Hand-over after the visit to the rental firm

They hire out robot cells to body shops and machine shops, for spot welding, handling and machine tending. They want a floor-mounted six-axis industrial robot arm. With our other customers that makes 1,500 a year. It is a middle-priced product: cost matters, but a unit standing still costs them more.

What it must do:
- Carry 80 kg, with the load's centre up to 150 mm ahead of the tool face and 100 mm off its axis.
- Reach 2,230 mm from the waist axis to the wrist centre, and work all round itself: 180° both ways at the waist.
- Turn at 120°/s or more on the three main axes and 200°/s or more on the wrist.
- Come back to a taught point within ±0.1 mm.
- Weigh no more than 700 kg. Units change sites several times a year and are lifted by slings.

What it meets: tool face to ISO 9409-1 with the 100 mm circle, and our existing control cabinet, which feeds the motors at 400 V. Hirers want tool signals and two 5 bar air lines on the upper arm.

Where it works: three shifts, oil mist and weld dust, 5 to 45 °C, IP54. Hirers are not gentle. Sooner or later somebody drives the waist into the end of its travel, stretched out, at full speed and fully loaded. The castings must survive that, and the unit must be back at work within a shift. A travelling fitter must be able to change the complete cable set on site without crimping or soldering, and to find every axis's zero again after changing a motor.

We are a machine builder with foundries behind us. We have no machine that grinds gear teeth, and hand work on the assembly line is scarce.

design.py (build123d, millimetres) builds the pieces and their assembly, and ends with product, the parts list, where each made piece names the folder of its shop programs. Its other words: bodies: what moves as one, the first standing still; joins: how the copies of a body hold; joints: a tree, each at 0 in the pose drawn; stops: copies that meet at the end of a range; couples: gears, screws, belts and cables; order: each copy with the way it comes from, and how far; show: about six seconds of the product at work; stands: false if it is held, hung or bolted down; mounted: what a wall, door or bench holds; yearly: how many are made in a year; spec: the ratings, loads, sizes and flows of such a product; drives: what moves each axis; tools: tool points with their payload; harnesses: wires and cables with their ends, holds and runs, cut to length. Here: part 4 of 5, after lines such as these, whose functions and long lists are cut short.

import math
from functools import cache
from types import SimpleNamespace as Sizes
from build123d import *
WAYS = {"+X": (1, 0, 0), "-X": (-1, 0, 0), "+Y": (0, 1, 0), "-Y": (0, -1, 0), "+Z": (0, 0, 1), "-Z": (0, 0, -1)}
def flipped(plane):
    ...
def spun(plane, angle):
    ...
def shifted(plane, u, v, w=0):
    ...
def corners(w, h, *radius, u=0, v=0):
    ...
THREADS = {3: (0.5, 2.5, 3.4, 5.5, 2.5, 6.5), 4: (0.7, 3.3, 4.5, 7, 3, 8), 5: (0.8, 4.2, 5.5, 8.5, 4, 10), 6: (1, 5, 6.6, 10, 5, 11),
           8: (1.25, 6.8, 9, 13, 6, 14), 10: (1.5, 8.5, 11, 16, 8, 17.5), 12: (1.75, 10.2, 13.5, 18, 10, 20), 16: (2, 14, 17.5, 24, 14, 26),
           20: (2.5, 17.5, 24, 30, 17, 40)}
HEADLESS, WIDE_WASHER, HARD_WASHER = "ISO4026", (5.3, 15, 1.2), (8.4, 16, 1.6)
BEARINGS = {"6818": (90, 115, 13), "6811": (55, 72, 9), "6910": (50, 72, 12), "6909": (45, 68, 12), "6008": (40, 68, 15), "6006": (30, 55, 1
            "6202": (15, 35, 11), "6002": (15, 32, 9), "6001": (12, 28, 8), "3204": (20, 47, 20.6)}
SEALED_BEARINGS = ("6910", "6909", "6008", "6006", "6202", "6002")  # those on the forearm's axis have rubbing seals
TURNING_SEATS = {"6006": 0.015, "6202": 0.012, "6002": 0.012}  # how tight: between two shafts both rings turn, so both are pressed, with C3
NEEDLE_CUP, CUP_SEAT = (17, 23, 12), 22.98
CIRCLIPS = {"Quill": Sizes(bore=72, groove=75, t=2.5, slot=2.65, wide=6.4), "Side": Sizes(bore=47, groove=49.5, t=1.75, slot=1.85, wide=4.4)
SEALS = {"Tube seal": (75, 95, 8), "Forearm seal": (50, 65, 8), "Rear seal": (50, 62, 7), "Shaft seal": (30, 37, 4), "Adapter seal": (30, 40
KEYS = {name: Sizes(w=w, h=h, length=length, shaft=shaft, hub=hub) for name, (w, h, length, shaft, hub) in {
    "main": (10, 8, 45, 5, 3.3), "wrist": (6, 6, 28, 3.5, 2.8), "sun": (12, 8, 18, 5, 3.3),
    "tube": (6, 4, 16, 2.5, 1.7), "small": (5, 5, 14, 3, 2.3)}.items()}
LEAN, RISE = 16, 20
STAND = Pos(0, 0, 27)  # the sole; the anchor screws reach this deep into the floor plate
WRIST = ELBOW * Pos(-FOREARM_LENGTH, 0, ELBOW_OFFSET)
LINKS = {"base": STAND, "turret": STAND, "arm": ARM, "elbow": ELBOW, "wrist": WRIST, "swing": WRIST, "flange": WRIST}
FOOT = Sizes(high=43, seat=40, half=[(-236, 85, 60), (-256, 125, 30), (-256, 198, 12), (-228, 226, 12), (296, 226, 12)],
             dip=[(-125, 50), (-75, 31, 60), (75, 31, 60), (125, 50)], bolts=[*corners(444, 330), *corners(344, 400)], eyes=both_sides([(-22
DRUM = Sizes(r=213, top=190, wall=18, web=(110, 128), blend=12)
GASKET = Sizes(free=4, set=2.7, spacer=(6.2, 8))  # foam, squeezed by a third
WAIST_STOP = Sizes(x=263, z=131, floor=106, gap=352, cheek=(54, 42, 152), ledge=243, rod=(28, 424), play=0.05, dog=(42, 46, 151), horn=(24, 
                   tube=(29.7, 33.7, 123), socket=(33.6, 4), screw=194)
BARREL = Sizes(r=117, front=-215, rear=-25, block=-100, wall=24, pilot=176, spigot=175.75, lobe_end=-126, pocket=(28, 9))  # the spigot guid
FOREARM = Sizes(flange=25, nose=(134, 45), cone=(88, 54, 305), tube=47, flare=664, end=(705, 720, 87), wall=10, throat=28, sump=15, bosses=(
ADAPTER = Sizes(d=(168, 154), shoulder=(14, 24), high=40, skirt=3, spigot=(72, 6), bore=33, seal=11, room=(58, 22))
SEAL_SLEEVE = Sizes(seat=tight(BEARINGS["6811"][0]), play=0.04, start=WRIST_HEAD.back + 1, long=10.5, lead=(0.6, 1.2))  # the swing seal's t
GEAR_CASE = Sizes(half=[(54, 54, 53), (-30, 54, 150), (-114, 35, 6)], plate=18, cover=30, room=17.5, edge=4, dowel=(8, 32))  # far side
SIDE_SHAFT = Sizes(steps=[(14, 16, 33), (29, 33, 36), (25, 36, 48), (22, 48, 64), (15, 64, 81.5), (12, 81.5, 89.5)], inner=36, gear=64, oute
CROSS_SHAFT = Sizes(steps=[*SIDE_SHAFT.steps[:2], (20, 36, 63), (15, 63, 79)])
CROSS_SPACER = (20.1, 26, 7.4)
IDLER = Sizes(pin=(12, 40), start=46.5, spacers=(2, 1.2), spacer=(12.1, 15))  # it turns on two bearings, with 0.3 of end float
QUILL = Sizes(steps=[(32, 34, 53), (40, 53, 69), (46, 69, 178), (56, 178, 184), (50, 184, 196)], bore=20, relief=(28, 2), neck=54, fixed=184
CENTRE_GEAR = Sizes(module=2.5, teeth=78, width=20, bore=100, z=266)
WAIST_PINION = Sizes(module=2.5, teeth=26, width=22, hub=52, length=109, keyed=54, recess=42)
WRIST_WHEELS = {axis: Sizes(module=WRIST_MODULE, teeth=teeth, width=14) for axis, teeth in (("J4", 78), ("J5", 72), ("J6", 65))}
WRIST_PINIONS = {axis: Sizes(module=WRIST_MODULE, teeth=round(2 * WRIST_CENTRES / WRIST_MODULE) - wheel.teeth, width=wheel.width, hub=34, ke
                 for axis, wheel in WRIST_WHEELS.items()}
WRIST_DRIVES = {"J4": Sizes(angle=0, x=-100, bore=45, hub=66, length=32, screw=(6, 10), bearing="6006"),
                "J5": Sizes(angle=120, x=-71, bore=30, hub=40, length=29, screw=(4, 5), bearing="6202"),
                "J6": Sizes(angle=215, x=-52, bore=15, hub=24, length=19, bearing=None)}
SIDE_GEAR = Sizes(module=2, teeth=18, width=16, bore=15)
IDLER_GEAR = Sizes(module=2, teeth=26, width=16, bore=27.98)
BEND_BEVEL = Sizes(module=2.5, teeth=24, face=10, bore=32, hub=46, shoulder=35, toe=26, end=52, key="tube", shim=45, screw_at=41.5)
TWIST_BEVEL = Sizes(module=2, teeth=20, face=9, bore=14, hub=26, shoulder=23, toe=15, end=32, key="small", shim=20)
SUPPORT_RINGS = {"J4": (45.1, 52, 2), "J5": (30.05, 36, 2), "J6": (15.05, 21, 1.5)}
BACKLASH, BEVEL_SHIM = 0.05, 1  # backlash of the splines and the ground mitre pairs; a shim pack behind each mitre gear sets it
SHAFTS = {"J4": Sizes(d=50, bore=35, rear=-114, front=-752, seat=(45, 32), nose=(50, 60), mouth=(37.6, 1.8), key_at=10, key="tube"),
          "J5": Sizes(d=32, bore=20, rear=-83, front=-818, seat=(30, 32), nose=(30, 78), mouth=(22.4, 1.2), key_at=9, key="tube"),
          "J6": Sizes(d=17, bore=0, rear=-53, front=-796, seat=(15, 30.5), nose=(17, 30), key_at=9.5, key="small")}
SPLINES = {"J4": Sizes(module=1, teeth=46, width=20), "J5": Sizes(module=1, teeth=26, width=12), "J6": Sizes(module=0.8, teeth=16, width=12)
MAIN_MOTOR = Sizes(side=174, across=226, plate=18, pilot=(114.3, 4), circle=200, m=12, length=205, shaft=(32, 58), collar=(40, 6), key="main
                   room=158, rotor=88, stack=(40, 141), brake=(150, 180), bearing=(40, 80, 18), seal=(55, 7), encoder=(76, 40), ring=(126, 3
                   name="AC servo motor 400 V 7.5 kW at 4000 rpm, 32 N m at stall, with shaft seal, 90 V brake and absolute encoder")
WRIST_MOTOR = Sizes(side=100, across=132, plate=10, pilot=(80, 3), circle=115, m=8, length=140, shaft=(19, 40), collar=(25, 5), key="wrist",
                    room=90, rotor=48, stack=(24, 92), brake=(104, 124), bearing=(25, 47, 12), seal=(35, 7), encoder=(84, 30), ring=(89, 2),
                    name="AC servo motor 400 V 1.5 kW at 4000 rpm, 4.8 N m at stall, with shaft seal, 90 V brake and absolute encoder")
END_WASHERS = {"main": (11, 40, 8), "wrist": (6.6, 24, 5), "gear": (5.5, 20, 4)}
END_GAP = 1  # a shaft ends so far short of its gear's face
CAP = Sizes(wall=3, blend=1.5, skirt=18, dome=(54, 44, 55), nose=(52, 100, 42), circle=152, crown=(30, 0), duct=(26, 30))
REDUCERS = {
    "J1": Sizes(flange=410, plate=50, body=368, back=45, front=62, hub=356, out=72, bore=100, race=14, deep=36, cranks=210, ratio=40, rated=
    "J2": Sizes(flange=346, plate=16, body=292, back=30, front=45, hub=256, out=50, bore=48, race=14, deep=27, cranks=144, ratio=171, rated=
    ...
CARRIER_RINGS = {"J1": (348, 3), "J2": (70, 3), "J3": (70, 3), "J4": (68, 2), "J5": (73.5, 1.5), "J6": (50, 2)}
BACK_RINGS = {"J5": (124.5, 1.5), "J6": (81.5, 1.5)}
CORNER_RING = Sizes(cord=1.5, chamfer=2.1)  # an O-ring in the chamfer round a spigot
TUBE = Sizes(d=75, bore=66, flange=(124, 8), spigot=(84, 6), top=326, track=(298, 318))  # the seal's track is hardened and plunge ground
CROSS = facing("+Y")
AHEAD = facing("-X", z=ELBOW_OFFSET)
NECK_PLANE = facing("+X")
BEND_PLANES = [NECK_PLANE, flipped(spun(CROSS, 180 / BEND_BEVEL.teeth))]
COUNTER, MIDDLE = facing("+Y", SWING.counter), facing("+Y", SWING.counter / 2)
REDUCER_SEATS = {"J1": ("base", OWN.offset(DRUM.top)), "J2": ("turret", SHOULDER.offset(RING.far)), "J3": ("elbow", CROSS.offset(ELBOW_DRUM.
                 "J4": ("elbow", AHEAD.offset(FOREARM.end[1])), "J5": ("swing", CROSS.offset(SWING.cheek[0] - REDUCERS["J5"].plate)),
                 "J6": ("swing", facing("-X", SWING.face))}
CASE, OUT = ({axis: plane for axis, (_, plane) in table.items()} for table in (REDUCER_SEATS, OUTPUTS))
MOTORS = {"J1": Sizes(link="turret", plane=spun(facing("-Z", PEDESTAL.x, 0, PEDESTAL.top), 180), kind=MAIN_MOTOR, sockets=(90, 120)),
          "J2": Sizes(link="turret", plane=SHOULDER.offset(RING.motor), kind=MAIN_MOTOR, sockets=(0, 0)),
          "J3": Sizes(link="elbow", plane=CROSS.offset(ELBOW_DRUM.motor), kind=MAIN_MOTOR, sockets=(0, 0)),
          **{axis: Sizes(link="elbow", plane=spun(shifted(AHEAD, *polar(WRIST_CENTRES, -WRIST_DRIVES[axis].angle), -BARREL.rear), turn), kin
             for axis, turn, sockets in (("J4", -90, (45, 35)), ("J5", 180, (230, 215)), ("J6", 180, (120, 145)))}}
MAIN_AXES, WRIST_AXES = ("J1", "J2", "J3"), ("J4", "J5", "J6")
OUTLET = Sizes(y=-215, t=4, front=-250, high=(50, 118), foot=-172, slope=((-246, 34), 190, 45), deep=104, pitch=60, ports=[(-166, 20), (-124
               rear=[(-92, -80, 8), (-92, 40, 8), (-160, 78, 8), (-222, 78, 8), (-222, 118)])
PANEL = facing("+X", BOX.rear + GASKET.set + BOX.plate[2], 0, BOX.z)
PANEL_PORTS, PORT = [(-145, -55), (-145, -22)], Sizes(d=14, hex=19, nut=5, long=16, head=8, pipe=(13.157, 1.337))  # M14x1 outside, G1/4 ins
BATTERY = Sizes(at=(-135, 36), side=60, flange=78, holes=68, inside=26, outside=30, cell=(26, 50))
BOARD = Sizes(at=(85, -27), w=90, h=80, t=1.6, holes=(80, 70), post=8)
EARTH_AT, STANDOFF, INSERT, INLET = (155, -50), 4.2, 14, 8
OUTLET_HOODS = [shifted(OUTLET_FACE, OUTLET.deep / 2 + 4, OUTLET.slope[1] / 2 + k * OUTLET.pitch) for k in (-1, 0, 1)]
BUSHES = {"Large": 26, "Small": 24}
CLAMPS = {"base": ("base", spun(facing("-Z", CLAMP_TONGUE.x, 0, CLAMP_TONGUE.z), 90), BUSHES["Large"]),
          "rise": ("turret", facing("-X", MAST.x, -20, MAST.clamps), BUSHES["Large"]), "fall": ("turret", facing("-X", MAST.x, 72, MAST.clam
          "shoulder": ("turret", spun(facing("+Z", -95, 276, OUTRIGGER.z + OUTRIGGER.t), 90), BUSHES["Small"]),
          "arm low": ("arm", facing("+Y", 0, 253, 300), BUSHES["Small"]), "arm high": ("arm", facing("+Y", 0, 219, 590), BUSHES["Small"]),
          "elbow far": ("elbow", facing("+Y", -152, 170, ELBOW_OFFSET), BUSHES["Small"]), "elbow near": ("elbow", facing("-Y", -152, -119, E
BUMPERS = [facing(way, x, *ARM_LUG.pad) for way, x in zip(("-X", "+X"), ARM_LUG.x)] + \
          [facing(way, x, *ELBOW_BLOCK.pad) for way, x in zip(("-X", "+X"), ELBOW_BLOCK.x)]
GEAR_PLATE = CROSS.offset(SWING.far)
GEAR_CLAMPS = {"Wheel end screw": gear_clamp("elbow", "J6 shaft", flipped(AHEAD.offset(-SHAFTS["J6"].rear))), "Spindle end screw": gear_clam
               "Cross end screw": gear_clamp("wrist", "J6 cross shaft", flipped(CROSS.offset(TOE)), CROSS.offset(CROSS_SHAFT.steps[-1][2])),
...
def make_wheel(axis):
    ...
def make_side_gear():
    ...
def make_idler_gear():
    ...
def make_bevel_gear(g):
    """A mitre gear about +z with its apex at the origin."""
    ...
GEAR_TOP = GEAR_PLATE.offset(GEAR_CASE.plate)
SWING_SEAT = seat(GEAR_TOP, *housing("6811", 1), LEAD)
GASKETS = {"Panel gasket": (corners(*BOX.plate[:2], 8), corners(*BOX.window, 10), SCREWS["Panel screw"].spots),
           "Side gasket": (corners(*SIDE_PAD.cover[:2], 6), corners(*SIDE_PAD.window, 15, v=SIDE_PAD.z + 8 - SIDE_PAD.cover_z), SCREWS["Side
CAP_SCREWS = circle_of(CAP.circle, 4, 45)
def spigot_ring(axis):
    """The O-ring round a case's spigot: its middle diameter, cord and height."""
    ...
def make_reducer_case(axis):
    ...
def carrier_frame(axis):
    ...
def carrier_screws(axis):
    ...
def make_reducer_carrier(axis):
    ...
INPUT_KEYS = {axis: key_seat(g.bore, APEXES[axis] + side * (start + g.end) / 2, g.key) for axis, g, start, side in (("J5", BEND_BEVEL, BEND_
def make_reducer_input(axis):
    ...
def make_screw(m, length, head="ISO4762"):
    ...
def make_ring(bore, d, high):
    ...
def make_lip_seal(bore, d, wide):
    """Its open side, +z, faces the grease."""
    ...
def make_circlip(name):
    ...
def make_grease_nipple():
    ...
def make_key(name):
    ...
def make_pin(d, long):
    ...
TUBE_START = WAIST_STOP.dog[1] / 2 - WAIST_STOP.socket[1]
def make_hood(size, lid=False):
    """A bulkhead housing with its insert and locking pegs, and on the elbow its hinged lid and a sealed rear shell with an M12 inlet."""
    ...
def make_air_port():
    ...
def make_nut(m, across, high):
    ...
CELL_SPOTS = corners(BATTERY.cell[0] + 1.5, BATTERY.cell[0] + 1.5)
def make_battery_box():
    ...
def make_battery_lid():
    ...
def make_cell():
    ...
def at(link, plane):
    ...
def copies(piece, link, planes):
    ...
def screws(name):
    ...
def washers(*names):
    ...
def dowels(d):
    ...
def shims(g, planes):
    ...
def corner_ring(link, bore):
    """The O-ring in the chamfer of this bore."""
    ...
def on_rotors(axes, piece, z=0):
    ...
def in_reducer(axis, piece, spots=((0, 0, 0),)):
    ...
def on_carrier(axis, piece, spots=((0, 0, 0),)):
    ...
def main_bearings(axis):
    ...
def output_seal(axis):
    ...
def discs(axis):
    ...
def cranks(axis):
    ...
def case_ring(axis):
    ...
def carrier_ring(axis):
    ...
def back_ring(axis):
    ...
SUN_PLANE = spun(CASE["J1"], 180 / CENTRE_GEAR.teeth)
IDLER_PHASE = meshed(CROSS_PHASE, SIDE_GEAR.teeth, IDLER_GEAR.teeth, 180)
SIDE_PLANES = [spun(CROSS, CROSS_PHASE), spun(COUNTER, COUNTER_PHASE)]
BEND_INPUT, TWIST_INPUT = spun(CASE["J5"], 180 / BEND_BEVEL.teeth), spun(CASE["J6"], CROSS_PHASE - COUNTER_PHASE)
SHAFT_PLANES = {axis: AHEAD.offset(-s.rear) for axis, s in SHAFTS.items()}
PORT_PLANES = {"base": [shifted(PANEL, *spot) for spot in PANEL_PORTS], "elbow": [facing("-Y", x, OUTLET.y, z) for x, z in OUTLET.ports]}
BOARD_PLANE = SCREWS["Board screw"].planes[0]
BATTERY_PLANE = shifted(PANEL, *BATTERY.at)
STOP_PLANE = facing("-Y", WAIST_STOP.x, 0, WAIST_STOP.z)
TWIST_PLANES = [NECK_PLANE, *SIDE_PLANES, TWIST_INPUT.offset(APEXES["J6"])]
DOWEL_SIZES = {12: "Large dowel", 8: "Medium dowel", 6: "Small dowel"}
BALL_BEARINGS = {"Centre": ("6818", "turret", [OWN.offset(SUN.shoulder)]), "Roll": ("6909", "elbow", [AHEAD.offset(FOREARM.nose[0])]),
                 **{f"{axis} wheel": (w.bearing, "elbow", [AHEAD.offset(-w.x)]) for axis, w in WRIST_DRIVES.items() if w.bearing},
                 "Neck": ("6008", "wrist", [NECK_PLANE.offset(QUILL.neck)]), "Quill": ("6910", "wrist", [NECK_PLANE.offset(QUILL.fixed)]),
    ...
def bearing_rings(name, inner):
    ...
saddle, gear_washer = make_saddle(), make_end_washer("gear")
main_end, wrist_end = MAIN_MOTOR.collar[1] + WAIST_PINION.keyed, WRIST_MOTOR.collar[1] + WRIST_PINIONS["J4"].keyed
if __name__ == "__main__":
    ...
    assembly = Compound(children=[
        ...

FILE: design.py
        *on_rotors(WRIST_AXES, make_end_washer("wrist"), wrist_end),  # Wrist end washer
        *on_rotors(WRIST_AXES, make_screw(WRIST_MOTOR.screw, 20), wrist_end + END_WASHERS["wrist"][2]),  # Wrist end screw
        *in_reducer("J1", make_reducer_case("J1")),  # J1 reducer case
        *on_carrier("J1", make_reducer_carrier("J1")),  # J1 reducer carrier
        at("base", SUN_PLANE) * make_reducer_input("J1"),  # J1 reducer input-1
        *main_bearings("J1"),  # J1 reducer bearing
        *output_seal("J1"),  # J1 reducer seal
        *discs("J1"),  # J1 reducer disc
        *cranks("J1"),  # J1 reducer crank
        *carrier_ring("J1"),  # J1 carrier O ring
        *case_ring("J1"),  # J1 case O ring
        *in_reducer("J2", make_reducer_case("J2")),  # J2 reducer case
        *on_carrier("J2", make_reducer_carrier("J2")),  # J2 reducer carrier
        at(*REDUCER_SEATS["J2"]) * make_reducer_input("J2"),  # J2 reducer input-1
        *main_bearings("J2"),  # J2 reducer bearing
        *output_seal("J2"),  # J2 reducer seal
        *discs("J2"),  # J2 reducer disc
        *cranks("J2"),  # J2 reducer crank
        *carrier_ring("J2"),  # J2 carrier O ring
        *case_ring("J2"),  # J2 case O ring
        *in_reducer("J3", make_reducer_case("J3")),  # J3 reducer case
        *on_carrier("J3", make_reducer_carrier("J3")),  # J3 reducer carrier
        at(*REDUCER_SEATS["J3"]) * make_reducer_input("J3"),  # J3 reducer input-1
        *main_bearings("J3"),  # J3 reducer bearing
        *output_seal("J3"),  # J3 reducer seal
        *discs("J3"),  # J3 reducer disc
        *cranks("J3"),  # J3 reducer crank
        *carrier_ring("J3"),  # J3 carrier O ring
        *case_ring("J3"),  # J3 case O ring
        *in_reducer("J4", make_reducer_case("J4")),  # J4 reducer case
        *on_carrier("J4", make_reducer_carrier("J4")),  # J4 reducer carrier
        at(*REDUCER_SEATS["J4"]) * make_reducer_input("J4"),  # J4 reducer input-1
        *main_bearings("J4"),  # J4 reducer bearing
        *output_seal("J4"),  # J4 reducer seal
        *carrier_ring("J4"),  # J4 carrier O ring
        *case_ring("J4"),  # J4 case O ring
        *in_reducer("J5", make_reducer_case("J5")),  # J5 reducer case
        *on_carrier("J5", make_reducer_carrier("J5")),  # J5 reducer carrier
        at("wrist", BEND_INPUT) * make_reducer_input("J5"),  # J5 reducer input-1
        *main_bearings("J5"),  # J5 reducer bearing
        *output_seal("J5"),  # J5 reducer seal
        *carrier_ring("J5"),  # J5 carrier O ring
        *back_ring("J5"),  # J5 back O ring
        *case_ring("J5"),  # J5 case O ring
        *in_reducer("J6", make_reducer_case("J6")),  # J6 reducer case
        *on_carrier("J6", make_reducer_carrier("J6")),  # J6 reducer carrier
        at("swing", TWIST_INPUT) * make_reducer_input("J6"),  # J6 reducer input-1
        *main_bearings("J6"),  # J6 reducer bearing
        *output_seal("J6"),  # J6 reducer seal
        *carrier_ring("J6"),  # J6 carrier O ring
        *back_ring("J6"),  # J6 back O ring
        at("base", SUN_PLANE.offset(CENTRE_GEAR.z - DRUM.top)) * make_centre_gear(),  # Centre gear-1
        *on_rotors(["J1"], make_pinion("J1"), MAIN_MOTOR.collar[1]),  # J1 pinion
        *on_rotors(["J4"], make_pinion("J4"), WRIST_MOTOR.collar[1]),  # J4 pinion
        *on_rotors(["J5"], make_pinion("J5"), WRIST_MOTOR.collar[1]),  # J5 pinion
        *on_rotors(["J6"], make_pinion("J6"), WRIST_MOTOR.collar[1]),  # J6 pinion
        at("elbow", AHEAD.offset(-WRIST_DRIVES["J4"].x)) * make_wheel("J4"),  # J4 wheel-1
        at("elbow", SHAFT_PLANES["J4"]) * make_drive_shaft("J4"),  # J4 shaft-1
        at("elbow", AHEAD.offset(-WRIST_DRIVES["J5"].x)) * make_wheel("J5"),  # J5 wheel-1
        at("elbow", SHAFT_PLANES["J5"]) * make_drive_shaft("J5"),  # J5 shaft-1
        at("elbow", AHEAD.offset(-WRIST_DRIVES["J6"].x)) * make_wheel("J6"),  # J6 wheel-1
        at("elbow", SHAFT_PLANES["J6"]) * make_drive_shaft("J6"),  # J6 shaft-1
        at("wrist", NECK_PLANE) * make_bend_quill(),  # Bend quill-1
        at("wrist", NECK_PLANE.offset(QUILL.end)) * make_bend_coupling(),  # Bend coupling-1
        at("wrist", NECK_PLANE) * make_twist_spindle(),  # Twist spindle-1
        at("elbow", AHEAD.offset(-SHAFTS["J6"].front - SPLINES["J6"].width)) * make_spline_sleeve(),  # Spline sleeve-1
        *[at("elbow", SHAFT_PLANES[axis]) * shaft_key(axis).location * make_key("tube") for axis in ("J4", "J5")],  # Tube key
        at("wrist", NECK_PLANE) * QUILL_KEY.location * make_key("tube"),  # Tube key-3
        at("wrist", BEND_INPUT) * INPUT_KEYS["J5"].location * make_key("tube"),  # Tube key-4
        at("elbow", SHAFT_PLANES["J6"]) * shaft_key("J6").location * make_key("small"),  # Small key-1
        at("wrist", NECK_PLANE) * SPINDLE_KEY.location * make_key("small"),  # Small key-2
        *[at("wrist", plane) * key.location * make_key("small") for plane, shaft in zip(SIDE_PLANES, (CROSS_SHAFT, SIDE_SHAFT)) for key in side_keys(shaft)],  # Small key
        at("swing", TWIST_INPUT) * INPUT_KEYS["J6"].location * make_key("small"),  # Small key-7
        *copies(make_bevel_gear(BEND_BEVEL), "wrist", BEND_PLANES),  # Bend bevel gear
        *copies(make_bevel_gear(TWIST_BEVEL), "wrist", TWIST_PLANES),  # Twist bevel gear
        *shims(BEND_BEVEL, BEND_PLANES),  # Bevel shim
        *shims(TWIST_BEVEL, TWIST_PLANES),  # Small bevel shim
        at("wrist", SIDE_PLANES[0]) * make_cross_shaft(),  # Cross shaft-1
        at("wrist", CIRCLIP_PLANES["Side"]) * make_ring(*CROSS_SPACER),  # Cross spacer-1
        at("swing", SIDE_PLANES[1]) * make_side_shaft(),  # Side shaft-1
        *copies(make_side_gear(), "wrist", [plane.offset(SIDE_SHAFT.gear) for plane in SIDE_PLANES]),  # Side gear
        at("swing", spun(MIDDLE.offset(SIDE_SHAFT.gear), IDLER_PHASE)) * make_idler_gear(),  # Idler gear-1
        at("swing", MIDDLE.offset(IDLER.start)) * make_pin(*IDLER.pin),  # Idler pin-1
        at("swing", MIDDLE.offset(SIDE_SHAFT.gear - IDLER.spacers[0])) * make_ring(*IDLER.spacer, IDLER.spacers[0]),  # Idler spacer-1
        at("swing", MIDDLE.offset(SIDE_SHAFT.gear + IDLER_GEAR.width)) * make_ring(*IDLER.spacer, IDLER.spacers[1]),  # Idler washer-1
        *bearing_rings("Centre", True),  # Centre bearing inner ring
        *bearing_rings("Centre", False),  # Centre bearing outer ring
        *bearing_rings("Roll", True),  # Roll bearing inner ring
        *bearing_rings("Roll", False),  # Roll bearing outer ring
        *bearing_rings("J4 wheel", True),  # J4 wheel bearing inner ring
        *bearing_rings("J4 wheel", False),  # J4 wheel bearing outer ring
        *bearing_rings("J5 wheel", True),  # J5 wheel bearing inner ring
        *bearing_rings("J5 wheel", False),  # J5 wheel bearing outer ring
        *bearing_rings("Quill", True),  # Quill bearing inner ring
        *bearing_rings("Quill", False),  # Quill bearing outer ring
        *bearing_rings("Spindle", True),  # Spindle bearing inner ring
        *bearing_rings("Spindle", False),  # Spindle bearing outer ring
        *bearing_rings("Neck", True),  # Neck bearing inner ring
        *bearing_rings("Neck", False),  # Neck bearing outer ring
        *bearing_rings("Cross", True),  # Cross bearing inner ring
        *bearing_rings("Cross", False),  # Cross bearing outer ring
        *bearing_rings("Swing", True),  # Swing bearing inner ring
        *bearing_rings("Swing", False),  # Swing bearing outer ring
        *bearing_rings("Side", True),  # Side bearing inner ring
        *bearing_rings("Side", False),  # Side bearing outer ring
        *bearing_rings("Cover", True),  # Cover bearing inner ring
        *bearing_rings("Cover", False),  # Cover bearing outer ring
        *bearing_rings("Idler", True),  # Idler bearing inner ring
        *bearing_rings("Idler", False),  # Idler bearing outer ring
        at("wrist", NECK_PLANE.offset(QUILL.steps[0][1])) * make_ring(NEEDLE_CUP[0] + 0.04, *NEEDLE_CUP[1:]),  # Needle bearing-1
        at("wrist", CIRCLIP_PLANES["Quill"]) * make_circlip("Quill"),  # Quill circlip-1
        at("wrist", CIRCLIP_PLANES["Side"]) * make_circlip("Side"),  # Side circlip-1
        at("elbow", flipped(AHEAD.offset(FOREARM.nose[0]))) * make_ring(*SUPPORT_RINGS["J4"]),  # J4 support ring-1
        at("elbow", flipped(SHAFT_PLANES["J5"].offset(SHAFTS["J5"].seat[1]))) * make_ring(*SUPPORT_RINGS["J5"]),  # J5 support ring-1
        at("elbow", flipped(SHAFT_PLANES["J6"].offset(SHAFTS["J6"].seat[1]))) * make_ring(*SUPPORT_RINGS["J6"]),  # J6 support ring-1
        at("elbow", FOREARM_CUTS["rear seal seat"].plane.offset(-FOREARM_CUTS["rear seal seat"].depth)) * make_lip_seal(*SEALS["Rear seal"]),  # Rear seal-1
        at("elbow", AHEAD.offset(-SHAFTS["J4"].front - SEALS["Shaft seal"][2])) * make_lip_seal(*SEALS["Shaft seal"]),  # Shaft seal-1
        at("turret", TURRET_CUTS["seal seat"].plane.offset(-TURRET_CUTS["seal seat"].depth)) * make_lip_seal(*SEALS["Tube seal"]),  # Tube seal-1
        at("elbow", FOREARM_CUTS["seal seat"].plane.offset(-FOREARM_CUTS["seal seat"].depth)) * make_lip_seal(*SEALS["Forearm seal"]),  # Forearm seal-1
        at("wrist", flipped(OUT["J4"].offset(ADAPTER.seal + SEALS["Adapter seal"][2]))) * make_lip_seal(*SEALS["Adapter seal"]),  # Adapter seal-1
        at("wrist", CROSS.offset(SEAL_SLEEVE.start)) * make_seal_sleeve(),  # Seal sleeve-1
        at("swing", GEAR_TOP.offset(-SWING_SEAT.depth - SEALS["Swing seal"][2])) * make_lip_seal(*SEALS["Swing seal"]),  # Swing seal-1
        *copies(make_hood("24B"), "base", SCREWS["Large hood screw"].planes),  # Controller socket
        *copies(make_hood("10B"), "base", SCREWS["Medium hood screw"].planes),  # Signal socket
        *copies(make_hood("6B"), "base", SCREWS["Small hood screw"].planes),  # User socket
        *copies(make_hood("6B", True), "elbow", OUTLET_HOODS),  # Tool socket
        *[at(link, plane) * make_air_port() for link, planes in PORT_PLANES.items() for plane in planes],  # Air port
        *[at(link, plane.offset(-OUTLET.t - PORT.nut)) * make_nut(PORT.d, PORT.hex, PORT.nut) for link, planes in PORT_PLANES.items() for plane in planes],  # Port nut
        at("base", BATTERY_PLANE) * make_battery_box(),  # Battery box-1
        at("base", BATTERY_PLANE.offset(BATTERY.outside)) * make_battery_lid(),  # Battery lid-1
        at("base", BATTERY_PLANE.offset(BATTERY.outside + 4)) * make_screw(4, 12),  # Lid screw-1
        *copies(make_cell(), "base", [shifted(BATTERY_PLANE, *spot, BATTERY.outside - BATTERY.cell[1]) for spot in CELL_SPOTS]),  # Cell
        *copies(make_ring(3, STANDOFF, BOARD.post), "base", [shifted(BOARD_PLANE, *spot, -BOARD.post) for spot in corners(*BOARD.holes)]),  # Standoff
        *copies(make_pin(DOWEL.d, DOWEL.long), "elbow", [plane.offset(FOREARM.flange - 1 - DOWEL.long) for plane in DOWEL.planes]),  # Dowel
        *dowels(12),  # Large dowel
        *dowels(8),  # Medium dowel
        *dowels(6),  # Small dowel
        *[WRIST * place * Pos(0, 0, -GEAR_CASE.dowel[0]) * make_pin(CASE_PINS.d, GEAR_CASE.dowel[1]) for place in places(CASE_PINS)],  # Gear case dowel
        *copies(make_grease_nipple(), "elbow", NIPPLE_THREAD.planes + GEAR_NIPPLE_THREAD.planes),  # Grease nipple
        *[STAND * Pos(*spot, FOOT.seat) * make_ring(21, 37, 3) for spot in FOOT.bolts],  # Anchor washer
        corner_ring("base", BASE_CUTS["tube bore"]),  # Tube O ring-1
        corner_ring("elbow", ELBOW_CUTS["forearm pilot"]),  # Forearm O ring-1
        corner_ring("wrist", WRIST_CUTS["pilot"]),  # Adapter O ring-1
        *washers("J4 carrier screw", "Rod screw"),  # Hard washer
        *washers("Roll retainer screw", "J4 retainer screw", "J5 retainer screw"),  # Retaining washer
        at("base", shifted(PANEL, *EARTH_AT)) * make_nut(6, 10, 5.2),  # Earth nut-1
        *screws("Anchor screw"),  # Anchor screw
        *screws("Tube screw"),  # Tube screw
        *screws("Side cover screw"),  # Side cover screw
        *screws("Panel screw"),  # Panel screw
        *screws("Large hood screw"),  # Large hood screw

        *screws("Medium hood screw"),  # Medium hood screw
        *screws("Small hood screw"),  # Small hood screw
        *screws("Battery screw"),  # Battery screw
        *screws("Board screw"),  # Board screw
        *screws("Earth screw"),  # Earth screw
        *screws("Base earth screw"),  # Base earth screw
        *screws("Rod screw"),  # Rod screw
        *screws("Base drain plug"),  # Base drain plug
        *screws("Tongue screw"),  # Tongue screw
        *screws("Base clamp screw"),  # Base clamp screw
        *screws("J1 case screw"),  # J1 case screw
        *screws("J1 carrier screw"),  # J1 carrier screw
        *screws("J1 front screw"),  # J1 front screw
        *screws("J1 motor screw"),  # J1 motor screw
        *screws("Mast screw"),  # Mast screw
        *screws("Outrigger screw"),  # Outrigger screw
        *screws("Turret clamp screw"),  # Turret clamp screw
        *screws("Turret grease plug"),  # Turret grease plug
        *screws("J2 case screw"),  # J2 case screw
        *screws("J2 motor screw"),  # J2 motor screw
        *screws("J2 carrier screw"),  # J2 carrier screw
        *screws("J3 carrier screw"),  # J3 carrier screw
        *screws("Hub cover screw"),  # Hub cover screw
        *screws("Head cover screw"),  # Head cover screw
        *screws("Arm clamp screw"),  # Arm clamp screw
        *screws("Arm grease plug"),  # Arm grease plug
        *screws("Bumper screw"),  # Bumper screw
        *screws("J3 case screw"),  # J3 case screw
        *screws("J3 motor screw"),  # J3 motor screw
        *screws("Wrist motor screw"),  # Wrist motor screw
        *screws("Forearm screw"),  # Forearm screw
        *screws("Elbow clamp screw"),  # Elbow clamp screw
        *screws("Elbow grease plug"),  # Elbow grease plug
        *screws("Elbow drain plug"),  # Elbow drain plug
        *screws("Forearm grease plug"),  # Forearm grease plug
        *screws("J4 grease plug"),  # J4 grease plug
        *screws("Outlet screw"),  # Outlet screw
        *screws("Outlet hood screw"),  # Outlet hood screw
        *screws("Outlet side screw"),  # Outlet side screw
        *screws("Outlet front screw"),  # Outlet front screw
        *screws("Roll retainer screw"),  # Roll retainer screw
        *screws("J4 retainer screw"),  # J4 retainer screw
        *screws("J5 retainer screw"),  # J5 retainer screw
        *screws("J4 hub screw"),  # J4 hub screw
        *screws("J5 hub screw"),  # J5 hub screw
        *screws("J4 case screw"),  # J4 case screw
        *screws("J4 carrier screw"),  # J4 carrier screw
        *screws("Adapter grease plug"),  # Adapter grease plug
        *screws("Wrist screw"),  # Wrist screw
        *screws("Coupling screw"),  # Coupling screw
        *screws("Quill hub screw"),  # Quill hub screw
        *screws("Input hub screw"),  # Input hub screw
        *screws("Wheel end screw"),  # Wheel end screw
        *screws("Spindle end screw"),  # Spindle end screw
        *screws("Cross end screw"),  # Cross end screw
        *screws("Counter end screw"),  # Counter end screw
        *screws("Input end screw"),  # Input end screw
        *[LINKS[b.link] * place * Pos(0, 0, END_GAP) * gear_washer for b in GEAR_CLAMPS.values() for place in places(b)],  # Gear end washer
        *screws("J5 carrier screw"),  # J5 carrier screw
        *screws("J5 case screw"),  # J5 case screw
        *screws("Wrist cover screw"),  # Wrist cover screw
        *screws("Wrist grease plug"),  # Wrist grease plug
        *screws("Gear case screw"),  # Gear case screw
        *screws("Gear cover screw"),  # Gear cover screw
        *screws("Gear cover plug"),  # Gear cover plug
        *screws("Swing grease plug"),  # Swing grease plug
        *screws("J6 case screw"),  # J6 case screw
        *screws("Flange screw"),  # Flange screw
        *screws("Flange grease plug"),  # Flange grease plug
    ])


# The product
def each(piece, count=1, first=1):
    return [f"{piece}-{k}" for k in range(first, first + count)]


def screwed(*names):
    return [copy for name in names for copy in each(name, len(places(SCREWS[name])))]


def screws_on(name, face):
    count = len(SCREWS[name].spots)
    return each(name, count, face * count + 1)


def point(link, *xyz):
    return [round(v, 3) for v in (LINKS[link] * Pos(*xyz)).position]


def way(link, direction, length=1):
    return [round(v * length, 6) for v in (Rot(*LINKS[link].orientation) * Pos(*WAYS.get(direction, direction))).position]


def motor_copy(axis, part):
    size, k = ("Main", MAIN_AXES.index(axis)) if axis in MAIN_AXES else ("Wrist", WRIST_AXES.index(axis))
    return each(f"{size} {part}", 2, 2 * k + 1) if part == "motor bearing" else each(f"{size} {part}", 1, k + 1)


def motor_fixed(axis):
    return [copy for part in ("frame", "stator", "brake", "encoder", "bearing", "seal", "power socket", "signal socket") for copy in motor_copy(axis, f"motor {part}")]


def motor_turning(axis):
    return [copy for part in ("motor rotor", "end washer", "end screw") for copy in motor_copy(axis, part)]


def reducer_fixed(axis):
    return [f"{axis} reducer case-1", f"{axis} reducer seal-1", *each(f"{axis} reducer bearing", 2)]


def reducer_output(axis):
    return [f"{axis} reducer carrier-1"] + (each(f"{axis} reducer disc", 2) + each(f"{axis} reducer crank", 3)) * (axis in MAIN_AXES)


def rings(name, k=1):
    return [f"{name} bearing inner ring-{k}", f"{name} bearing outer ring-{k}"]


def end_washers(screw):
    """The washers under these end screws."""
    return [f"Gear end washer-{k + 1}" for k, copy in enumerate(screwed(*GEAR_CLAMPS)) if copy in screwed(screw)]


def dowel(joint):
    d = CLOCKING[joint].d
    return f"{DOWEL_SIZES[d]}-{[name for name, h in CLOCKING.items() if h.d == d].index(joint) + 1}"


def dowel_holder(joint):
    return "Wrist adapter-1" if joint == "adapter" else joint.replace(" ", " reducer ") + "-1"


def bush(clamp):
    k = list(CLAMPS).index(clamp)
    return f"Large cable bush-{k + 1}" if k < 2 else f"Small cable bush-{k - 1}"


def clamps_of(link):
    return [copy for k, (name, clamp) in enumerate(CLAMPS.items()) if clamp[0] == link for copy in (bush(name), f"Saddle-{k + 1}")]


YELLOW, GREY, BLACK, DARK_STEEL = "#f7d117 paint", "#4a4a4c paint", "#141416 paint", "blackened steel"
GEAR_STEEL, SHAFT_STEEL = "case-hardening steel 16MnCr5", "alloy steel 42CrMo4"
# The A356 castings come from the foundry solution treated and aged, T6: yield strength 180 MPa.
MADE = {
    ("cast iron", GREY): ["Base"], ("ductile iron", YELLOW): ["Turret", "Lower arm", "Wrist body", "Swing housing"], ("aluminium A356", YELLOW): ["Elbow housing", "Forearm"],
    ("aluminium 6061-T6", YELLOW): ["Wrist adapter", "Wrist cover", "Gear plate", "Gear cover"], ("steel C45", DARK_STEEL): ["Tool flange", "Stop dog", "Cable tube"],
    ("mild steel S235", GREY): ["Side cover", "Connector panel", "Clamp tongue"], ("mild steel S235", DARK_STEEL): ["Crush tube"], ("steel DC01", YELLOW): ["Hub cover", "Head cover", "Saddle"],
    ("structural steel S355", YELLOW): ["Outlet bracket", "Cable mast", "Outrigger"], ("rubber NBR", "black rubber"): ["Bumper", "Waist boot"], ("foam", "black rubber"): list(GASKETS),
    ("PA6-GF30", "#d0141e plastic"): ["Encoder cap"], ("bearing steel 100Cr6", "steel"): ["Seal sleeve"],
    (GEAR_STEEL, "steel"): ["Centre gear", "J1 pinion", "J4 pinion", "J5 pinion", "J6 pinion", "J4 wheel", "J5 wheel", "J6 wheel", "Side gear", "Idler gear"],
    (SHAFT_STEEL, "steel"): ["J4 shaft", "J5 shaft", "Side shaft", "J6 shaft", "Bend quill", "Bend coupling", "Twist spindle", "Spline sleeve",
                             "Cross shaft", "Main end washer", "Wrist end washer", "Gear end washer", "Stop rod"], ("FR4", "green"): ["Junction board"]}
PIECES = {name: {"folder": name.lower().replace(" ", "_"), "material": material, "finish": finish} for (material, finish), names in MADE.items() for name in names}


def bought(name, what, finish="steel", material="steel", **more):
    PIECES[name] = {"bought": what, "finish": finish, "material": material, **more}


def o_ring(name, middle, cord):
    bought(f"{name} O ring", f"ORING {middle - cord:g}x{cord}", "black rubber", "rubber NBR")


def thread(d, start, end, male=False, pitch=None):
    return {"male": male, "d": d, "pitch": pitch or THREADS[d][0], "from": list(start), "to": list(end)}


def threads_of(name, frame):
    b = SCREWS[name]
    return [thread(b.m, p.position, (p * Pos(0, 0, -b.thread)).position) for p in (frame.location.inverse() * place for place in places(b))]


for name, b in SCREWS.items():
    PIECES[name] = {"bought": f"{b.head} M{b.m}x{b.length}", "finish": DARK_STEEL}
for name, size in {"Cap screw": "ISO4762 M5x25", "Main end screw": "ISO4762 M10x30", "Wrist end screw": "ISO4762 M6x20", "Lid screw": "ISO4762 M4x12",
                   "Anchor washer": "ISO7089 M20", "Hard washer": "ISO7089 M8", "Standoff": "STANDOFF M3x8", "Earth nut": "ISO4032 M6"}.items():
    PIECES[name] = {"bought": size, "finish": DARK_STEEL}
for size, m in (("Main", MAIN_MOTOR), ("Wrist", WRIST_MOTOR)):
    for part, share, finish in (("frame", 0.24, BLACK), ("stator", 0.37, "copper"), ("rotor", 0.22, "steel"), ("brake", 0.11, "steel"), ("encoder", 0.014, "black plastic"),
                                ("bearing", 0.018, "steel"), ("power socket", 0.006, BLACK), ("signal socket", 0.002, BLACK)):
        bought(f"{size} motor {part}", m.name, finish, grams=round(m.kg * 1000 * share))
    bought(f"{size} motor seal", m.name, "black rubber", "rubber FKM")
    PIECES[f"{size} motor rotor"]["threads"] = [thread(m.screw, (0, 0, m.shaft[1]), (0, 0, m.shaft[1] - 2.5 * m.screw))]
    o_ring(f"{size} motor", *m.ring)
PIECES["Main motor frame"]["threads"] = [thread(5, (*spot, -MAIN_MOTOR.length), (*spot, 12 - MAIN_MOTOR.length)) for spot in CAP_SCREWS]
CROWN = -MAIN_MOTOR.length - MAIN_MOTOR.encoder[1]
PIECES["Main motor encoder"]["threads"] = [thread(5, (*CAP.crown, CROWN), (*CAP.crown, CROWN + 12))]
for axis, r in REDUCERS.items():
    unit = f"{'hollow ' * (axis in ('J1', 'J4'))}cycloidal reducer {r.rated} N m, ratio {r.ratio}, with main bearings"
    shares = {"case": 0.3, "carrier": 0.36, "disc": 0.09, "crank": 0.02} if axis in MAIN_AXES else {"case": 0.45, "carrier": 0.45}
    bought(f"{axis} reducer input", unit)
    for part, share in (shares | {"bearing": 0.03, "seal": 0.002}).items():
        bought(f"{axis} reducer {part}", unit, {"case": BLACK, "carrier": DARK_STEEL, "seal": "black plastic"}.get(part, "steel"), grams=round(r.kg * 1000 * share))
    if axis != "J5":
        PIECES[f"{axis} reducer carrier"]["threads"] = [t for name in carrier_screws(axis) for t in threads_of(name, carrier_frame(axis))]
    if axis != "J6":
        o_ring(f"{axis} case", math.floor(spigot_ring(axis)[0]), spigot_ring(axis)[1])
    o_ring(f"{axis} carrier", *CARRIER_RINGS[axis])
for axis, size in BACK_RINGS.items():
    o_ring(f"{axis} back", *size)
for name, spigot in (("Tube", TUBE.spigot[0]), ("Forearm", BARREL.pilot), ("Adapter", ADAPTER.spigot[0])):
    o_ring(name, spigot + CORNER_RING.cord, CORNER_RING.cord)
PIECES["J5 reducer case"]["threads"] = threads_of("Wrist cover screw", CASE["J5"])
for name, (size, _, _) in BALL_BEARINGS.items():
    for side in ("inner", "outer"):
        kind = "double-row angular contact ball bearing" if name == "Cross" else "ball bearing" if size in SEALED_BEARINGS or BEARINGS[size][0] > 25 else "BEARING"
        bought(f"{name} bearing {side} ring", f"{kind} {size}" + "-2RS" * (size in SEALED_BEARINGS) + " C3" * (size in TURNING_SEATS))
for name, size in SEALS.items():
    bought(name, "radial shaft seal {} x {} x {}".format(*size), "black rubber", "rubber NBR")
for name in ("tube", "small"):
    bought(f"{name.title()} key", f"parallel key DIN 6885 {KEYS[name].w} x {KEYS[name].h} x {KEYS[name].length}, tempered 42CrMo4")
for name, size in {"Dowel": (DOWEL.d, DOWEL.long), "Gear case dowel": (CASE_PINS.d, GEAR_CASE.dowel[1]), "Idler pin": IDLER.pin, **{name: (d, 2 * d) for d, name in DOWEL_SIZES.items()}}.items():
    PIECES[name] = {"bought": "ISO2338 {}x{}".format(*size), "finish": "steel"}
for name, clip in CIRCLIPS.items():
    bought(f"{name} circlip", f"circlip DIN 472 {clip.bore} x {clip.t}", DARK_STEEL, "spring steel", flexible=True)
for name, shim, g in (("Bend", "Bevel shim", BEND_BEVEL), ("Twist", "Small bevel shim", TWIST_BEVEL)):
    bought(f"{name} bevel gear", f"ground zerol mitre gear, module {g.module}, {g.teeth} teeth, case hardened, bore ground {g.bore} H6, with keyway")
    bought(shim, f"shim rings DIN 988 {g.bore} x {g.shim}, a pack of about {BEVEL_SHIM} mm")
PIECES["Bend bevel gear"]["threads"] = threads_of("Quill hub screw", NECK_PLANE)
PIECES["J6 reducer input"]["threads"] = threads_of("Input end screw", CASE["J6"])
bought("Tube bush", f"insulating end bush for a tube of {TUBE.bore} bore", "black plastic", "PA6")
bought("Boot clip", "hose clip DIN 3017 90-110 x 9", material="stainless steel 304", flexible=True)
bought("Grease nipple", "grease nipple DIN 71412 A M8", threads=[thread(NIPPLE_THREAD.m, (0, 0, 0), (0, 0, -NIPPLE_THREAD.length), True)])
bought("Retaining washer", "washer DIN 9021 {} x {} x {}".format(*WIDE_WASHER))
bought("Gasket spacer", "spacer ring {} x {} x {}".format(*GASKET.spacer, GASKET.set))
bought("Needle bearing", "drawn cup needle bearing HK1712")
for axis, (bore, d, t) in SUPPORT_RINGS.items():
    bought(f"{axis} support ring", f"hardened support ring {bore:.0f} x {d} x {t}")
bought("Cross spacer", "spacer ring {:.0f} x {} x {:g}".format(*CROSS_SPACER))
for name, high in zip(("Idler spacer", "Idler washer"), IDLER.spacers):
    bought(name, f"spacer ring {IDLER.pin[0]} x {IDLER.spacer[1]} x {high}")
for size, bore in BUSHES.items():
    bought(f"{size} cable bush", f"split cable bush {bore}", "black rubber", "rubber NBR")
bought("Controller socket", "Han 24B bulkhead housing with earthed frame, three modules of 4 x 40 A and three of 8 x 16 A", "#8b9097 paint", "aluminium", grams=330)
bought("Signal socket", "Han 10B EMC bulkhead housing with 42-pole 10 A insert", "#8b9097 paint", "aluminium", grams=210)
bought("User socket", "Han 6B bulkhead housing with 24-pole 10 A insert", "#8b9097 paint", "aluminium", grams=160)
bought("Tool socket", "Han 6B bulkhead housing with lid, 6-pole insert, wired to an 8-pole M12 inlet in its sealed rear shell, IP65", "#8b9097 paint", "aluminium", grams=200)
bought("Air port", "bulkhead fitting M14x1, push-in 6 to G1/4", "brass", "brass",
       threads=[thread(PORT.d, (0, 0, 0), (0, 0, -PORT.long), True, 1), thread(PORT.pipe[0], (0, 0, PORT.head), (0, 0, 1), False, PORT.pipe[1])])
bought("Port nut", "lock nut M14x1", "brass", "brass", threads=[thread(PORT.d, (0, 0, PORT.nut), (0, 0, 0), False, 1)])
bought("Battery box", "panel battery holder for 4 C cells, 6 V", "black plastic", "ABS", grams=70, threads=[thread(4, (0, 0, BATTERY.outside), (0, 0, BATTERY.outside - 12))])
bought("Battery lid", "contact lid for a 4 C cell holder", "black plastic", "ABS", grams=18)
bought("Cell", "alkaline cell LR14 1.5 V", grams=66)

BODIES = {
    "base": ["Base-1"],
    "waist stop": ["Stop dog-1", *each("Crush tube", 2)],
    "turret": ["Turret-1", *reducer_output("J1"), "J1 carrier O ring-1", "Centre bearing outer ring-1", "Tube seal-1", *motor_fixed("J1"), *motor_fixed("J2"),
               *each("Main motor O ring", 2), *each("Encoder cap", 2), *each("Cap screw", 10), *reducer_fixed("J2"), "J2 case O ring-1", "Cable mast-1", "Outrigger-1", "Waist boot-1", "Boot clip-1"],
    "arm": ["Lower arm-1", *reducer_output("J2"), *reducer_output("J3"), "J2 carrier O ring-1", "J3 carrier O ring-1", "Hub cover-1", "Head cover-1", *each("Bumper", len(BUMPERS))],
    "elbow": ["Elbow housing-1", "Forearm-1", *each("Dowel", 2), *reducer_fixed("J3"), *reducer_fixed("J4"), "J3 case O ring-1", "J4 case O ring-1", *(c for axis in ("J3", *WRIST_AXES) for c in motor_fixed(axis)),
              "Main motor O ring-3", *each("Wrist motor O ring", 3), "Encoder cap-3", *each("Cap screw", 5, 11), "Roll bearing outer ring-1", "Forearm seal-1", "Rear seal-1", "Outlet bracket-1", *each("Grease nipple", 2),
              "Forearm O ring-1", *each("Retaining washer", 3), *each("Tool socket", 3), *each("Air port", 2, 3), *each("Port nut", 2, 3)],
    "wrist": ["Wrist body-1", "Wrist adapter-1", *reducer_output("J4"), *reducer_output("J5"), "Adapter seal-1", "Neck bearing outer ring-1", "Quill bearing outer ring-1", "Cross bearing outer ring-1",
              "Seal sleeve-1", "Swing bearing inner ring-1", "Quill circlip-1", "Side circlip-1", "J4 carrier O ring-1", "J5 carrier O ring-1", "Adapter O ring-1", *each("Hard washer", 12)],
    "swing": ["Swing housing-1", "Gear plate-1", "Gear cover-1", "Wrist cover-1", *reducer_fixed("J5"), *reducer_fixed("J6"), "J5 case O ring-1", "Swing seal-1", "Side bearing outer ring-1",
              "Swing bearing outer ring-1", "Cover bearing outer ring-1", *each("Idler bearing inner ring", 2), "Idler pin-1", "Idler spacer-1", "Idler washer-1", *each("Gear case dowel", 2), "J5 back O ring-1", "J6 back O ring-1"],
    "flange": ["Tool flange-1", *reducer_output("J6"), "J6 carrier O ring-1"],
    "J1 sun": ["J1 reducer input-1", "Centre gear-1", "Centre bearing inner ring-1"],
    **{f"{axis} rotor": [*motor_turning(axis), f"{axis} reducer input-1" if axis in ("J2", "J3") else f"{axis} pinion-1"] for axis in MOTORS},
    "J4 shaft": ["J4 shaft-1", "J4 wheel-1", "J4 reducer input-1", "Tube key-1", "Roll bearing inner ring-1", "J4 wheel bearing outer ring-1", "J4 support ring-1", "Shaft seal-1", *each("Retaining washer", 3, 4)],
    "J5 shaft": ["J5 shaft-1", "J5 wheel-1", "Bend quill-1", "Bend coupling-1", "Bend bevel gear-1", "Bevel shim-1", *each("Tube key", 2, 2), "J4 wheel bearing inner ring-1", "J5 wheel bearing outer ring-1",
                 "Neck bearing inner ring-1", "Quill bearing inner ring-1", "Spindle bearing outer ring-1", "Needle bearing-1", "J5 support ring-1", *each("Retaining washer", 3, 7)],
    "J5 input": ["J5 reducer input-1", "Bend bevel gear-2", "Bevel shim-2", "Tube key-4"],
    "J6 shaft": ["J6 shaft-1", "J6 wheel-1", "Spline sleeve-1", "Twist spindle-1", "Twist bevel gear-1", "Small bevel shim-1", *each("Small key", 2), "J5 wheel bearing inner ring-1", "Spindle bearing inner ring-1",
                 "J6 support ring-1"],
    "J6 cross shaft": ["Cross shaft-1", "Side gear-1", "Twist bevel gear-2", "Small bevel shim-2", *each("Small key", 2, 3), "Cross bearing inner ring-1", "Cross spacer-1"],
    "J6 countershaft": ["Side shaft-1", "Side gear-2", "Twist bevel gear-3", "Small bevel shim-3", *each("Small key", 2, 5), "Side bearing inner ring-1", "Cover bearing inner ring-1"],
    "J6 idler": ["Idler gear-1", *each("Idler bearing outer ring", 2)],
    "J6 input": ["J6 reducer input-1", "Twist bevel gear-4", "Small bevel shim-4", "Small key-7"]}
for body in BODIES:
    BODIES[body] += screwed(*(name for name, b in SCREWS.items() if b.body == body)) + clamps_of(body) + [dowel(joint) for joint, h in CLOCKING.items() if h.link == body]
for name, b in GEAR_CLAMPS.items():
    BODIES[b.body] += end_washers(name)

# The case O-rings are stretched into grooves and the standoffs clinched; lip seals and the tube's bushes are sold oversize, and drawn as fitted
PRESSED = [("Centre gear-1", "J1 reducer input-1"), ("Centre bearing inner ring-1", "J1 reducer input-1"),
           ("Tube seal-1", "Turret-1"), ("Forearm seal-1", "Forearm-1"), ("Rear seal-1", "Forearm-1"), ("Shaft seal-1", "J4 shaft-1"), ("Adapter seal-1", "Wrist adapter-1"), ("Swing seal-1", "Gear plate-1"),
           ("Roll bearing inner ring-1", "J4 shaft-1"), ("J4 wheel bearing inner ring-1", "J5 shaft-1"), ("J5 wheel bearing inner ring-1", "J6 shaft-1"),
           ("J4 wheel bearing outer ring-1", "J4 wheel-1"), ("J5 wheel bearing outer ring-1", "J5 wheel-1"), ("Spindle bearing outer ring-1", "Bend quill-1"), ("Swing bearing inner ring-1", "Wrist body-1"),
           *((copy, "Bend quill-1") for copy in ("Neck bearing inner ring-1", "Quill bearing inner ring-1", "Bend bevel gear-1", "Needle bearing-1")), ("Bend bevel gear-2", "J5 reducer input-1"),
           ("Twist bevel gear-1", "Twist spindle-1"), ("Spindle bearing inner ring-1", "Twist spindle-1"), ("Twist bevel gear-4", "J6 reducer input-1"), ("Idler pin-1", "Gear plate-1"),
           *((f"{axis} wheel-1", f"{axis} shaft-1") for axis in WRIST_AXES), *((f"{axis} case O ring-1", f"{axis} reducer case-1") for axis in REDUCERS if axis != "J6"),
           *((copy, "Cross shaft-1") for copy in ("Side gear-1", "Twist bevel gear-2", "Cross bearing inner ring-1")),
           *((copy, "Side shaft-1") for copy in ("Side gear-2", "Twist bevel gear-3", "Side bearing inner ring-1", "Cover bearing inner ring-1")),
           *((post, "Connector panel-1") for post in each("Standoff", 4)), *((dowel(joint), dowel_holder(joint)) for joint in CLOCKING if joint != PUSH_FIT)]
for k in (1, 2):
    PRESSED += [(f"Idler bearing outer ring-{k}", "Idler gear-1"), (f"Dowel-{k}", "Forearm-1"), (f"Gear case dowel-{k}", "Gear plate-1"), (f"Tube bush-{k}", "Cable tube-1"),
                (f"Crush tube-{k}", "Stop dog-1")]


def hinge(name, on, link, plane, moves=None, limits=None, pose=0):
    joint = {"name": name, "type": "hinge", "on": on, "moves": moves or name, "at": point(link, *plane.origin), "axis": way(link, tuple(plane.z_dir))}
    return joint | ({"range": [limit - pose for limit in limits]} if limits else {})


# Limits from the upright arm and the level forearm.
# The turret's finger pushes the waist stop along its rod from 174 degrees on, and a crush tube lands at 181; here it is a slide of its own
JOINTS = [hinge("J1", "base", "base", OUT["J1"], "turret", (-180, 180)), hinge("J2", "turret", "turret", flipped(CASE["J2"]), "arm", (-90, 155), -LEAN),
          hinge("J3", "arm", "elbow", CASE["J3"], "elbow", (-78, 112), RISE - LEAN), hinge("J4", "elbow", "wrist", OUT["J4"], "wrist", (-360, 360)),
          hinge("J5", "wrist", "wrist", CROSS, "swing", (-125, 125)), hinge("J6", "swing", "swing", OUT["J6"], "flange", (-360, 360)),
          hinge("J1 sun", "turret", "turret", OUT["J1"]), *(hinge(f"{axis} rotor", motor.link, motor.link, motor.plane) for axis, motor in MOTORS.items()),
          hinge("J4 shaft", "elbow", "elbow", SHAFT_PLANES["J4"]), hinge("J5 shaft", "wrist", "wrist", OUT["J4"]), hinge("J6 shaft", "wrist", "wrist", OUT["J4"]),
          hinge("J5 input", "wrist", "wrist", CASE["J5"]), hinge("J6 cross shaft", "wrist", "wrist", GEAR_PLATE), hinge("J6 idler", "swing", "swing", MIDDLE.offset(SIDE_SHAFT.gear)),
          hinge("J6 countershaft", "swing", "swing", COUNTER.offset(SIDE_SHAFT.gear)), hinge("J6 input", "swing", "swing", CASE["J6"]),
          {"name": "waist stop", "type": "slide", "on": "base", "moves": "waist stop", "at": point("base", *STOP_PLANE.origin), "axis": [0, 1, 0],
           "range": [side * (WAIST_STOP.gap / 2 - TUBE_START - WAIST_STOP.tube[2]) for side in (-1, 1)]}]


def through_reducer(follows, axis, sign=1):
    return {"follows": follows, "drive": axis, "ratio": sign * REDUCERS[axis].ratio, "between": [f"{axis} reducer input-1", "J5 reducer case-1" if axis == "J5" else f"{axis} reducer carrier-1"], "unit": True}


def geared(follows, drive, ratio, *between):
    return {"follows": follows, "drive": drive, "ratio": ratio, "between": list(between)}


# The concentric shafts couple the wrist: the controller adds J4 to the J5 and J6 shafts, and J5 to the J6 shaft. Couples and "with" name one driver each
COUPLES = [through_reducer("J1 sun", "J1"), through_reducer("J2 rotor", "J2", -1), through_reducer("J3 rotor", "J3", -1), through_reducer("J4 shaft", "J4"),
           through_reducer("J5 input", "J5", -1), through_reducer("J6 input", "J6"),
           geared("J1 rotor", "J1 sun", CENTRE_GEAR.teeth / WAIST_PINION.teeth, "J1 pinion-1", "Centre gear-1"),
           geared("J5 shaft", "J5 input", -1, "Bend bevel gear-1", "Bend bevel gear-2"), geared("J6 countershaft", "J6 input", -1, "Twist bevel gear-3", "Twist bevel gear-4"),
           geared("J6 idler", "J6 countershaft", -SIDE_GEAR.teeth / IDLER_GEAR.teeth, "Idler gear-1", "Side gear-2"),
           geared("J6 cross shaft", "J6 idler", -IDLER_GEAR.teeth / SIDE_GEAR.teeth, "Side gear-1", "Idler gear-1"),
           geared("J6 shaft", "J6 cross shaft", 1, "Twist bevel gear-1", "Twist bevel gear-2"),
           *(geared(f"{axis} rotor", f"{axis} shaft", -WRIST_WHEELS[axis].teeth / WRIST_PINIONS[axis].teeth, f"{axis} pinion-1", f"{axis} wheel-1") for axis in WRIST_AXES)]


# Order of assembly
def put(names, link, direction, travel=80):
    return {"put": [names] if isinstance(names, str) else names, "from": way(link, direction), "travel": travel}


def drive_in(name, *faces):
    b = SCREWS[name]
    return [put(screws_on(name, k), b.link, tuple(b.planes[k].z_dir), b.length + 15) for k in faces or range(len(b.planes))]


def group(name, first, steps, link, direction, travel):
    return [{"group": name, "steps": [{"put": [first] if isinstance(first, str) else first}, *steps]}, put(f"@{name}", link, direction, travel)]


def reducer(axis):
    return [*reducer_fixed(axis), *reducer_output(axis), f"{axis} reducer input-1"]


def end_screw(axis):
    link, ahead = MOTORS[axis].link, tuple(MOTORS[axis].plane.z_dir)
    return [put(motor_copy(axis, "end washer"), link, ahead, 120), put(motor_copy(axis, "end screw"), link, ahead, 120)]


def fit_motor(axis):
    link, ahead, back = MOTORS[axis].link, tuple(MOTORS[axis].plane.z_dir), tuple(-MOTORS[axis].plane.z_dir)
    steps = [put(motor_copy(axis, "motor O ring"), link, ahead)]
    if axis not in ("J2", "J3"):
        steps += [put(f"{axis} pinion-1", link, ahead), *end_screw(axis)]
    if axis in MAIN_AXES:
        k = MAIN_AXES.index(axis)
        steps += [put(f"Encoder cap-{k + 1}", link, back), put(each("Cap screw", 5, 5 * k + 1), link, back)]
    fixing = drive_in(f"{axis} motor screw") if axis in MAIN_AXES else drive_in("Wrist motor screw", WRIST_AXES.index(axis))
    return [*group(f"{axis} motor", motor_fixed(axis) + motor_copy(axis, "motor rotor"), steps, link, back, 260), *fixing]


def press_dowels(axis):
    return [put(dowel(joint), CLOCKING[joint].link, tuple(-CLOCKING[joint].planes[0].z_dir)) for joint in (f"{axis} case", f"{axis} carrier") if joint != PUSH_FIT]


def fit_main_reducer(axis, link, ahead, back, *pressed):
    """What is pressed on its input goes on at the bench, where the input's rear end stands on an anvil."""
    steps = [*(put(copy, link, ahead) for copy in pressed), put(f"{axis} case O ring-1", link, back), put(f"{axis} carrier O ring-1", link, ahead), *press_dowels(axis)]
    return [*group(f"{axis} reducer", reducer(axis), steps, link, ahead, 220), *drive_in(f"{axis} case screw")]


def lay_key(copy, shaft):
    """A key in a recess of the wrist comes along its shaft and drops into its seat."""
    return {"put": [copy], "path": [way("wrist", tuple(shaft.x_dir * 4 - shaft.z_dir * along)) for along in (0, 40)]}


def clamp_gear(name, face=0):
    b = SCREWS[name]
    return [put(end_washers(name)[face], b.link, tuple(b.planes[face].z_dir), 30), *drive_in(name, face)]


def fit_side_shaft(k, shaft, bearing, screw, *steps):
    """Its inner bearing and its mitre gear go on at the bench."""
    across = tuple(SIDE_PLANES[k - 1].x_dir)
    return group(shaft.lower(), f"{shaft}-1", [
        put(rings(bearing), "wrist", "+Y"), put(f"Small bevel shim-{k + 1}", "wrist", "-Y"), put(each("Small key", 2, 2 * k + 1), "wrist", across, 30),
        put(f"Twist bevel gear-{k + 1}", "wrist", "-Y"), *clamp_gear(screw), *steps], "wrist", "+Y", 90)


def fit_drive_shaft(axis, bearing, retainer, key, first, *spacer):
    """A shaft goes in from the front; its seal or support ring, its bearing and its wheel follow from the rear."""
    return [put(f"{axis} shaft-1", "elbow", "-X", 800), put(first, "elbow", "+X"), put(rings(bearing), "elbow", "+X"), *(put(copy, "elbow", "+X") for copy in spacer), put(key, "elbow", "+Y", 120),
            put(each("Retaining washer", 3, 3 * WRIST_AXES.index(axis) + 1), "elbow", "+X"), *drive_in(f"{retainer} retainer screw"), put(f"{axis} wheel-1", "elbow", "+X")]


def close_clamp(name, screw, face):
    link, plane, _ = CLAMPS[name]
    return [put(bush(name), link, tuple(plane.z_dir), 60), put(f"Saddle-{list(CLAMPS).index(name) + 1}", link, tuple(plane.z_dir), 60),
            *(put(copy, link, tuple(plane.z_dir), 60) for copy in screws_on(screw, face))]


ORDER = [
    {"put": ["Base-1"]}, *group("stop dog", "Stop dog-1", [put("Crush tube-1", "base", "+Y"), put("Crush tube-2", "base", "-Y")], "base", "+Z", 120),
    put("Stop rod-1", "base", "-Y", 400), put("Hard washer-13", "base", "+Z"), *drive_in("Rod screw"),
    put("Tube O ring-1", "base", "+Z"), *group("cable tube", "Cable tube-1", [put("Tube bush-1", "base", "-Z"), put("Tube bush-2", "base", "+Z")], "base", "+Z", 100),
    *drive_in("Tube screw"), *drive_in("Base drain plug"),
    *fit_main_reducer("J1", "base", "+Z", "-Z", "Centre gear-1", rings("Centre")),
    *group("turret", "Turret-1", [put("Tube seal-1", "turret", "-Z", 170)], "turret", "+Z", 200), *drive_in("J1 carrier screw"), *drive_in("J1 front screw"), *drive_in("Turret grease plug"),
    put("Outrigger-1", "turret", "+Z", 350), *drive_in("Outrigger screw"), put("Cable mast-1", "turret", "+Z", 350), *drive_in("Mast screw"), *fit_motor("J1"),
    *fit_main_reducer("J2", "turret", "+Y", "-Y"), *fit_motor("J2"), *end_screw("J2"),
    *group("lower arm", "Lower arm-1", [step for k, plane in enumerate(BUMPERS) for step in (put(f"Bumper-{k + 1}", "arm", tuple(plane.z_dir)), *drive_in("Bumper screw", k))], "arm", "+Y", 200),
    *drive_in("J2 carrier screw"),
    *group("elbow", "Elbow housing-1", [*fit_main_reducer("J3", "elbow", "+Y", "-Y"), *fit_motor("J3"), *end_screw("J3"), *drive_in("Elbow grease plug"), *drive_in("Elbow drain plug"),
                                        put("Grease nipple-1", "elbow", tuple(NIPPLE_THREAD.planes[0].z_dir)), put("Grease nipple-2", "elbow", "+Y")], "elbow", "-Y", 200),
    *drive_in("J3 carrier screw"), *drive_in("Arm grease plug"), put(["Hub cover-1", "Head cover-1"], "arm", "+Y"), *drive_in("Hub cover screw"), *drive_in("Head cover screw"),
    *group("forearm", "Forearm-1", [
        put(each("Dowel", 2), "elbow", "+X"), *fit_drive_shaft("J4", "Roll", "Roll", "Tube key-1", "Rear seal-1", "J4 support ring-1"), *drive_in("J4 hub screw"), put("Forearm seal-1", "elbow", "-X"),
        *fit_drive_shaft("J5", "J4 wheel", "J4", "Tube key-2", "J5 support ring-1"), *drive_in("J5 hub screw"), put("Shaft seal-1", "elbow", "-X"),
        *fit_drive_shaft("J6", "J5 wheel", "J5", "Small key-1", "J6 support ring-1"), *clamp_gear("Wheel end screw"), put("Spline sleeve-1", "elbow", "-X"),
        *group("J4 reducer", reducer("J4"), [put("J4 case O ring-1", "elbow", "+X"), *press_dowels("J4")], "elbow", "-X", 140), *drive_in("J4 case screw"), put("J4 carrier O ring-1", "elbow", "-X"),
        *group("adapter", "Wrist adapter-1", [put([dowel("adapter"), "Adapter seal-1"], "elbow", "-X")], "elbow", "-X", 80), put(each("Hard washer", 12), "elbow", "-X"), *drive_in("J4 carrier screw"),
        put("Forearm O ring-1", "elbow", "+X", 200), put("Adapter O ring-1", "elbow", "-X"), *drive_in("Forearm grease plug"), *drive_in("J4 grease plug"), *drive_in("Adapter grease plug")], "elbow", "-X", 220),
    *drive_in("Forearm screw"), *(step for axis in WRIST_AXES for step in fit_motor(axis)),
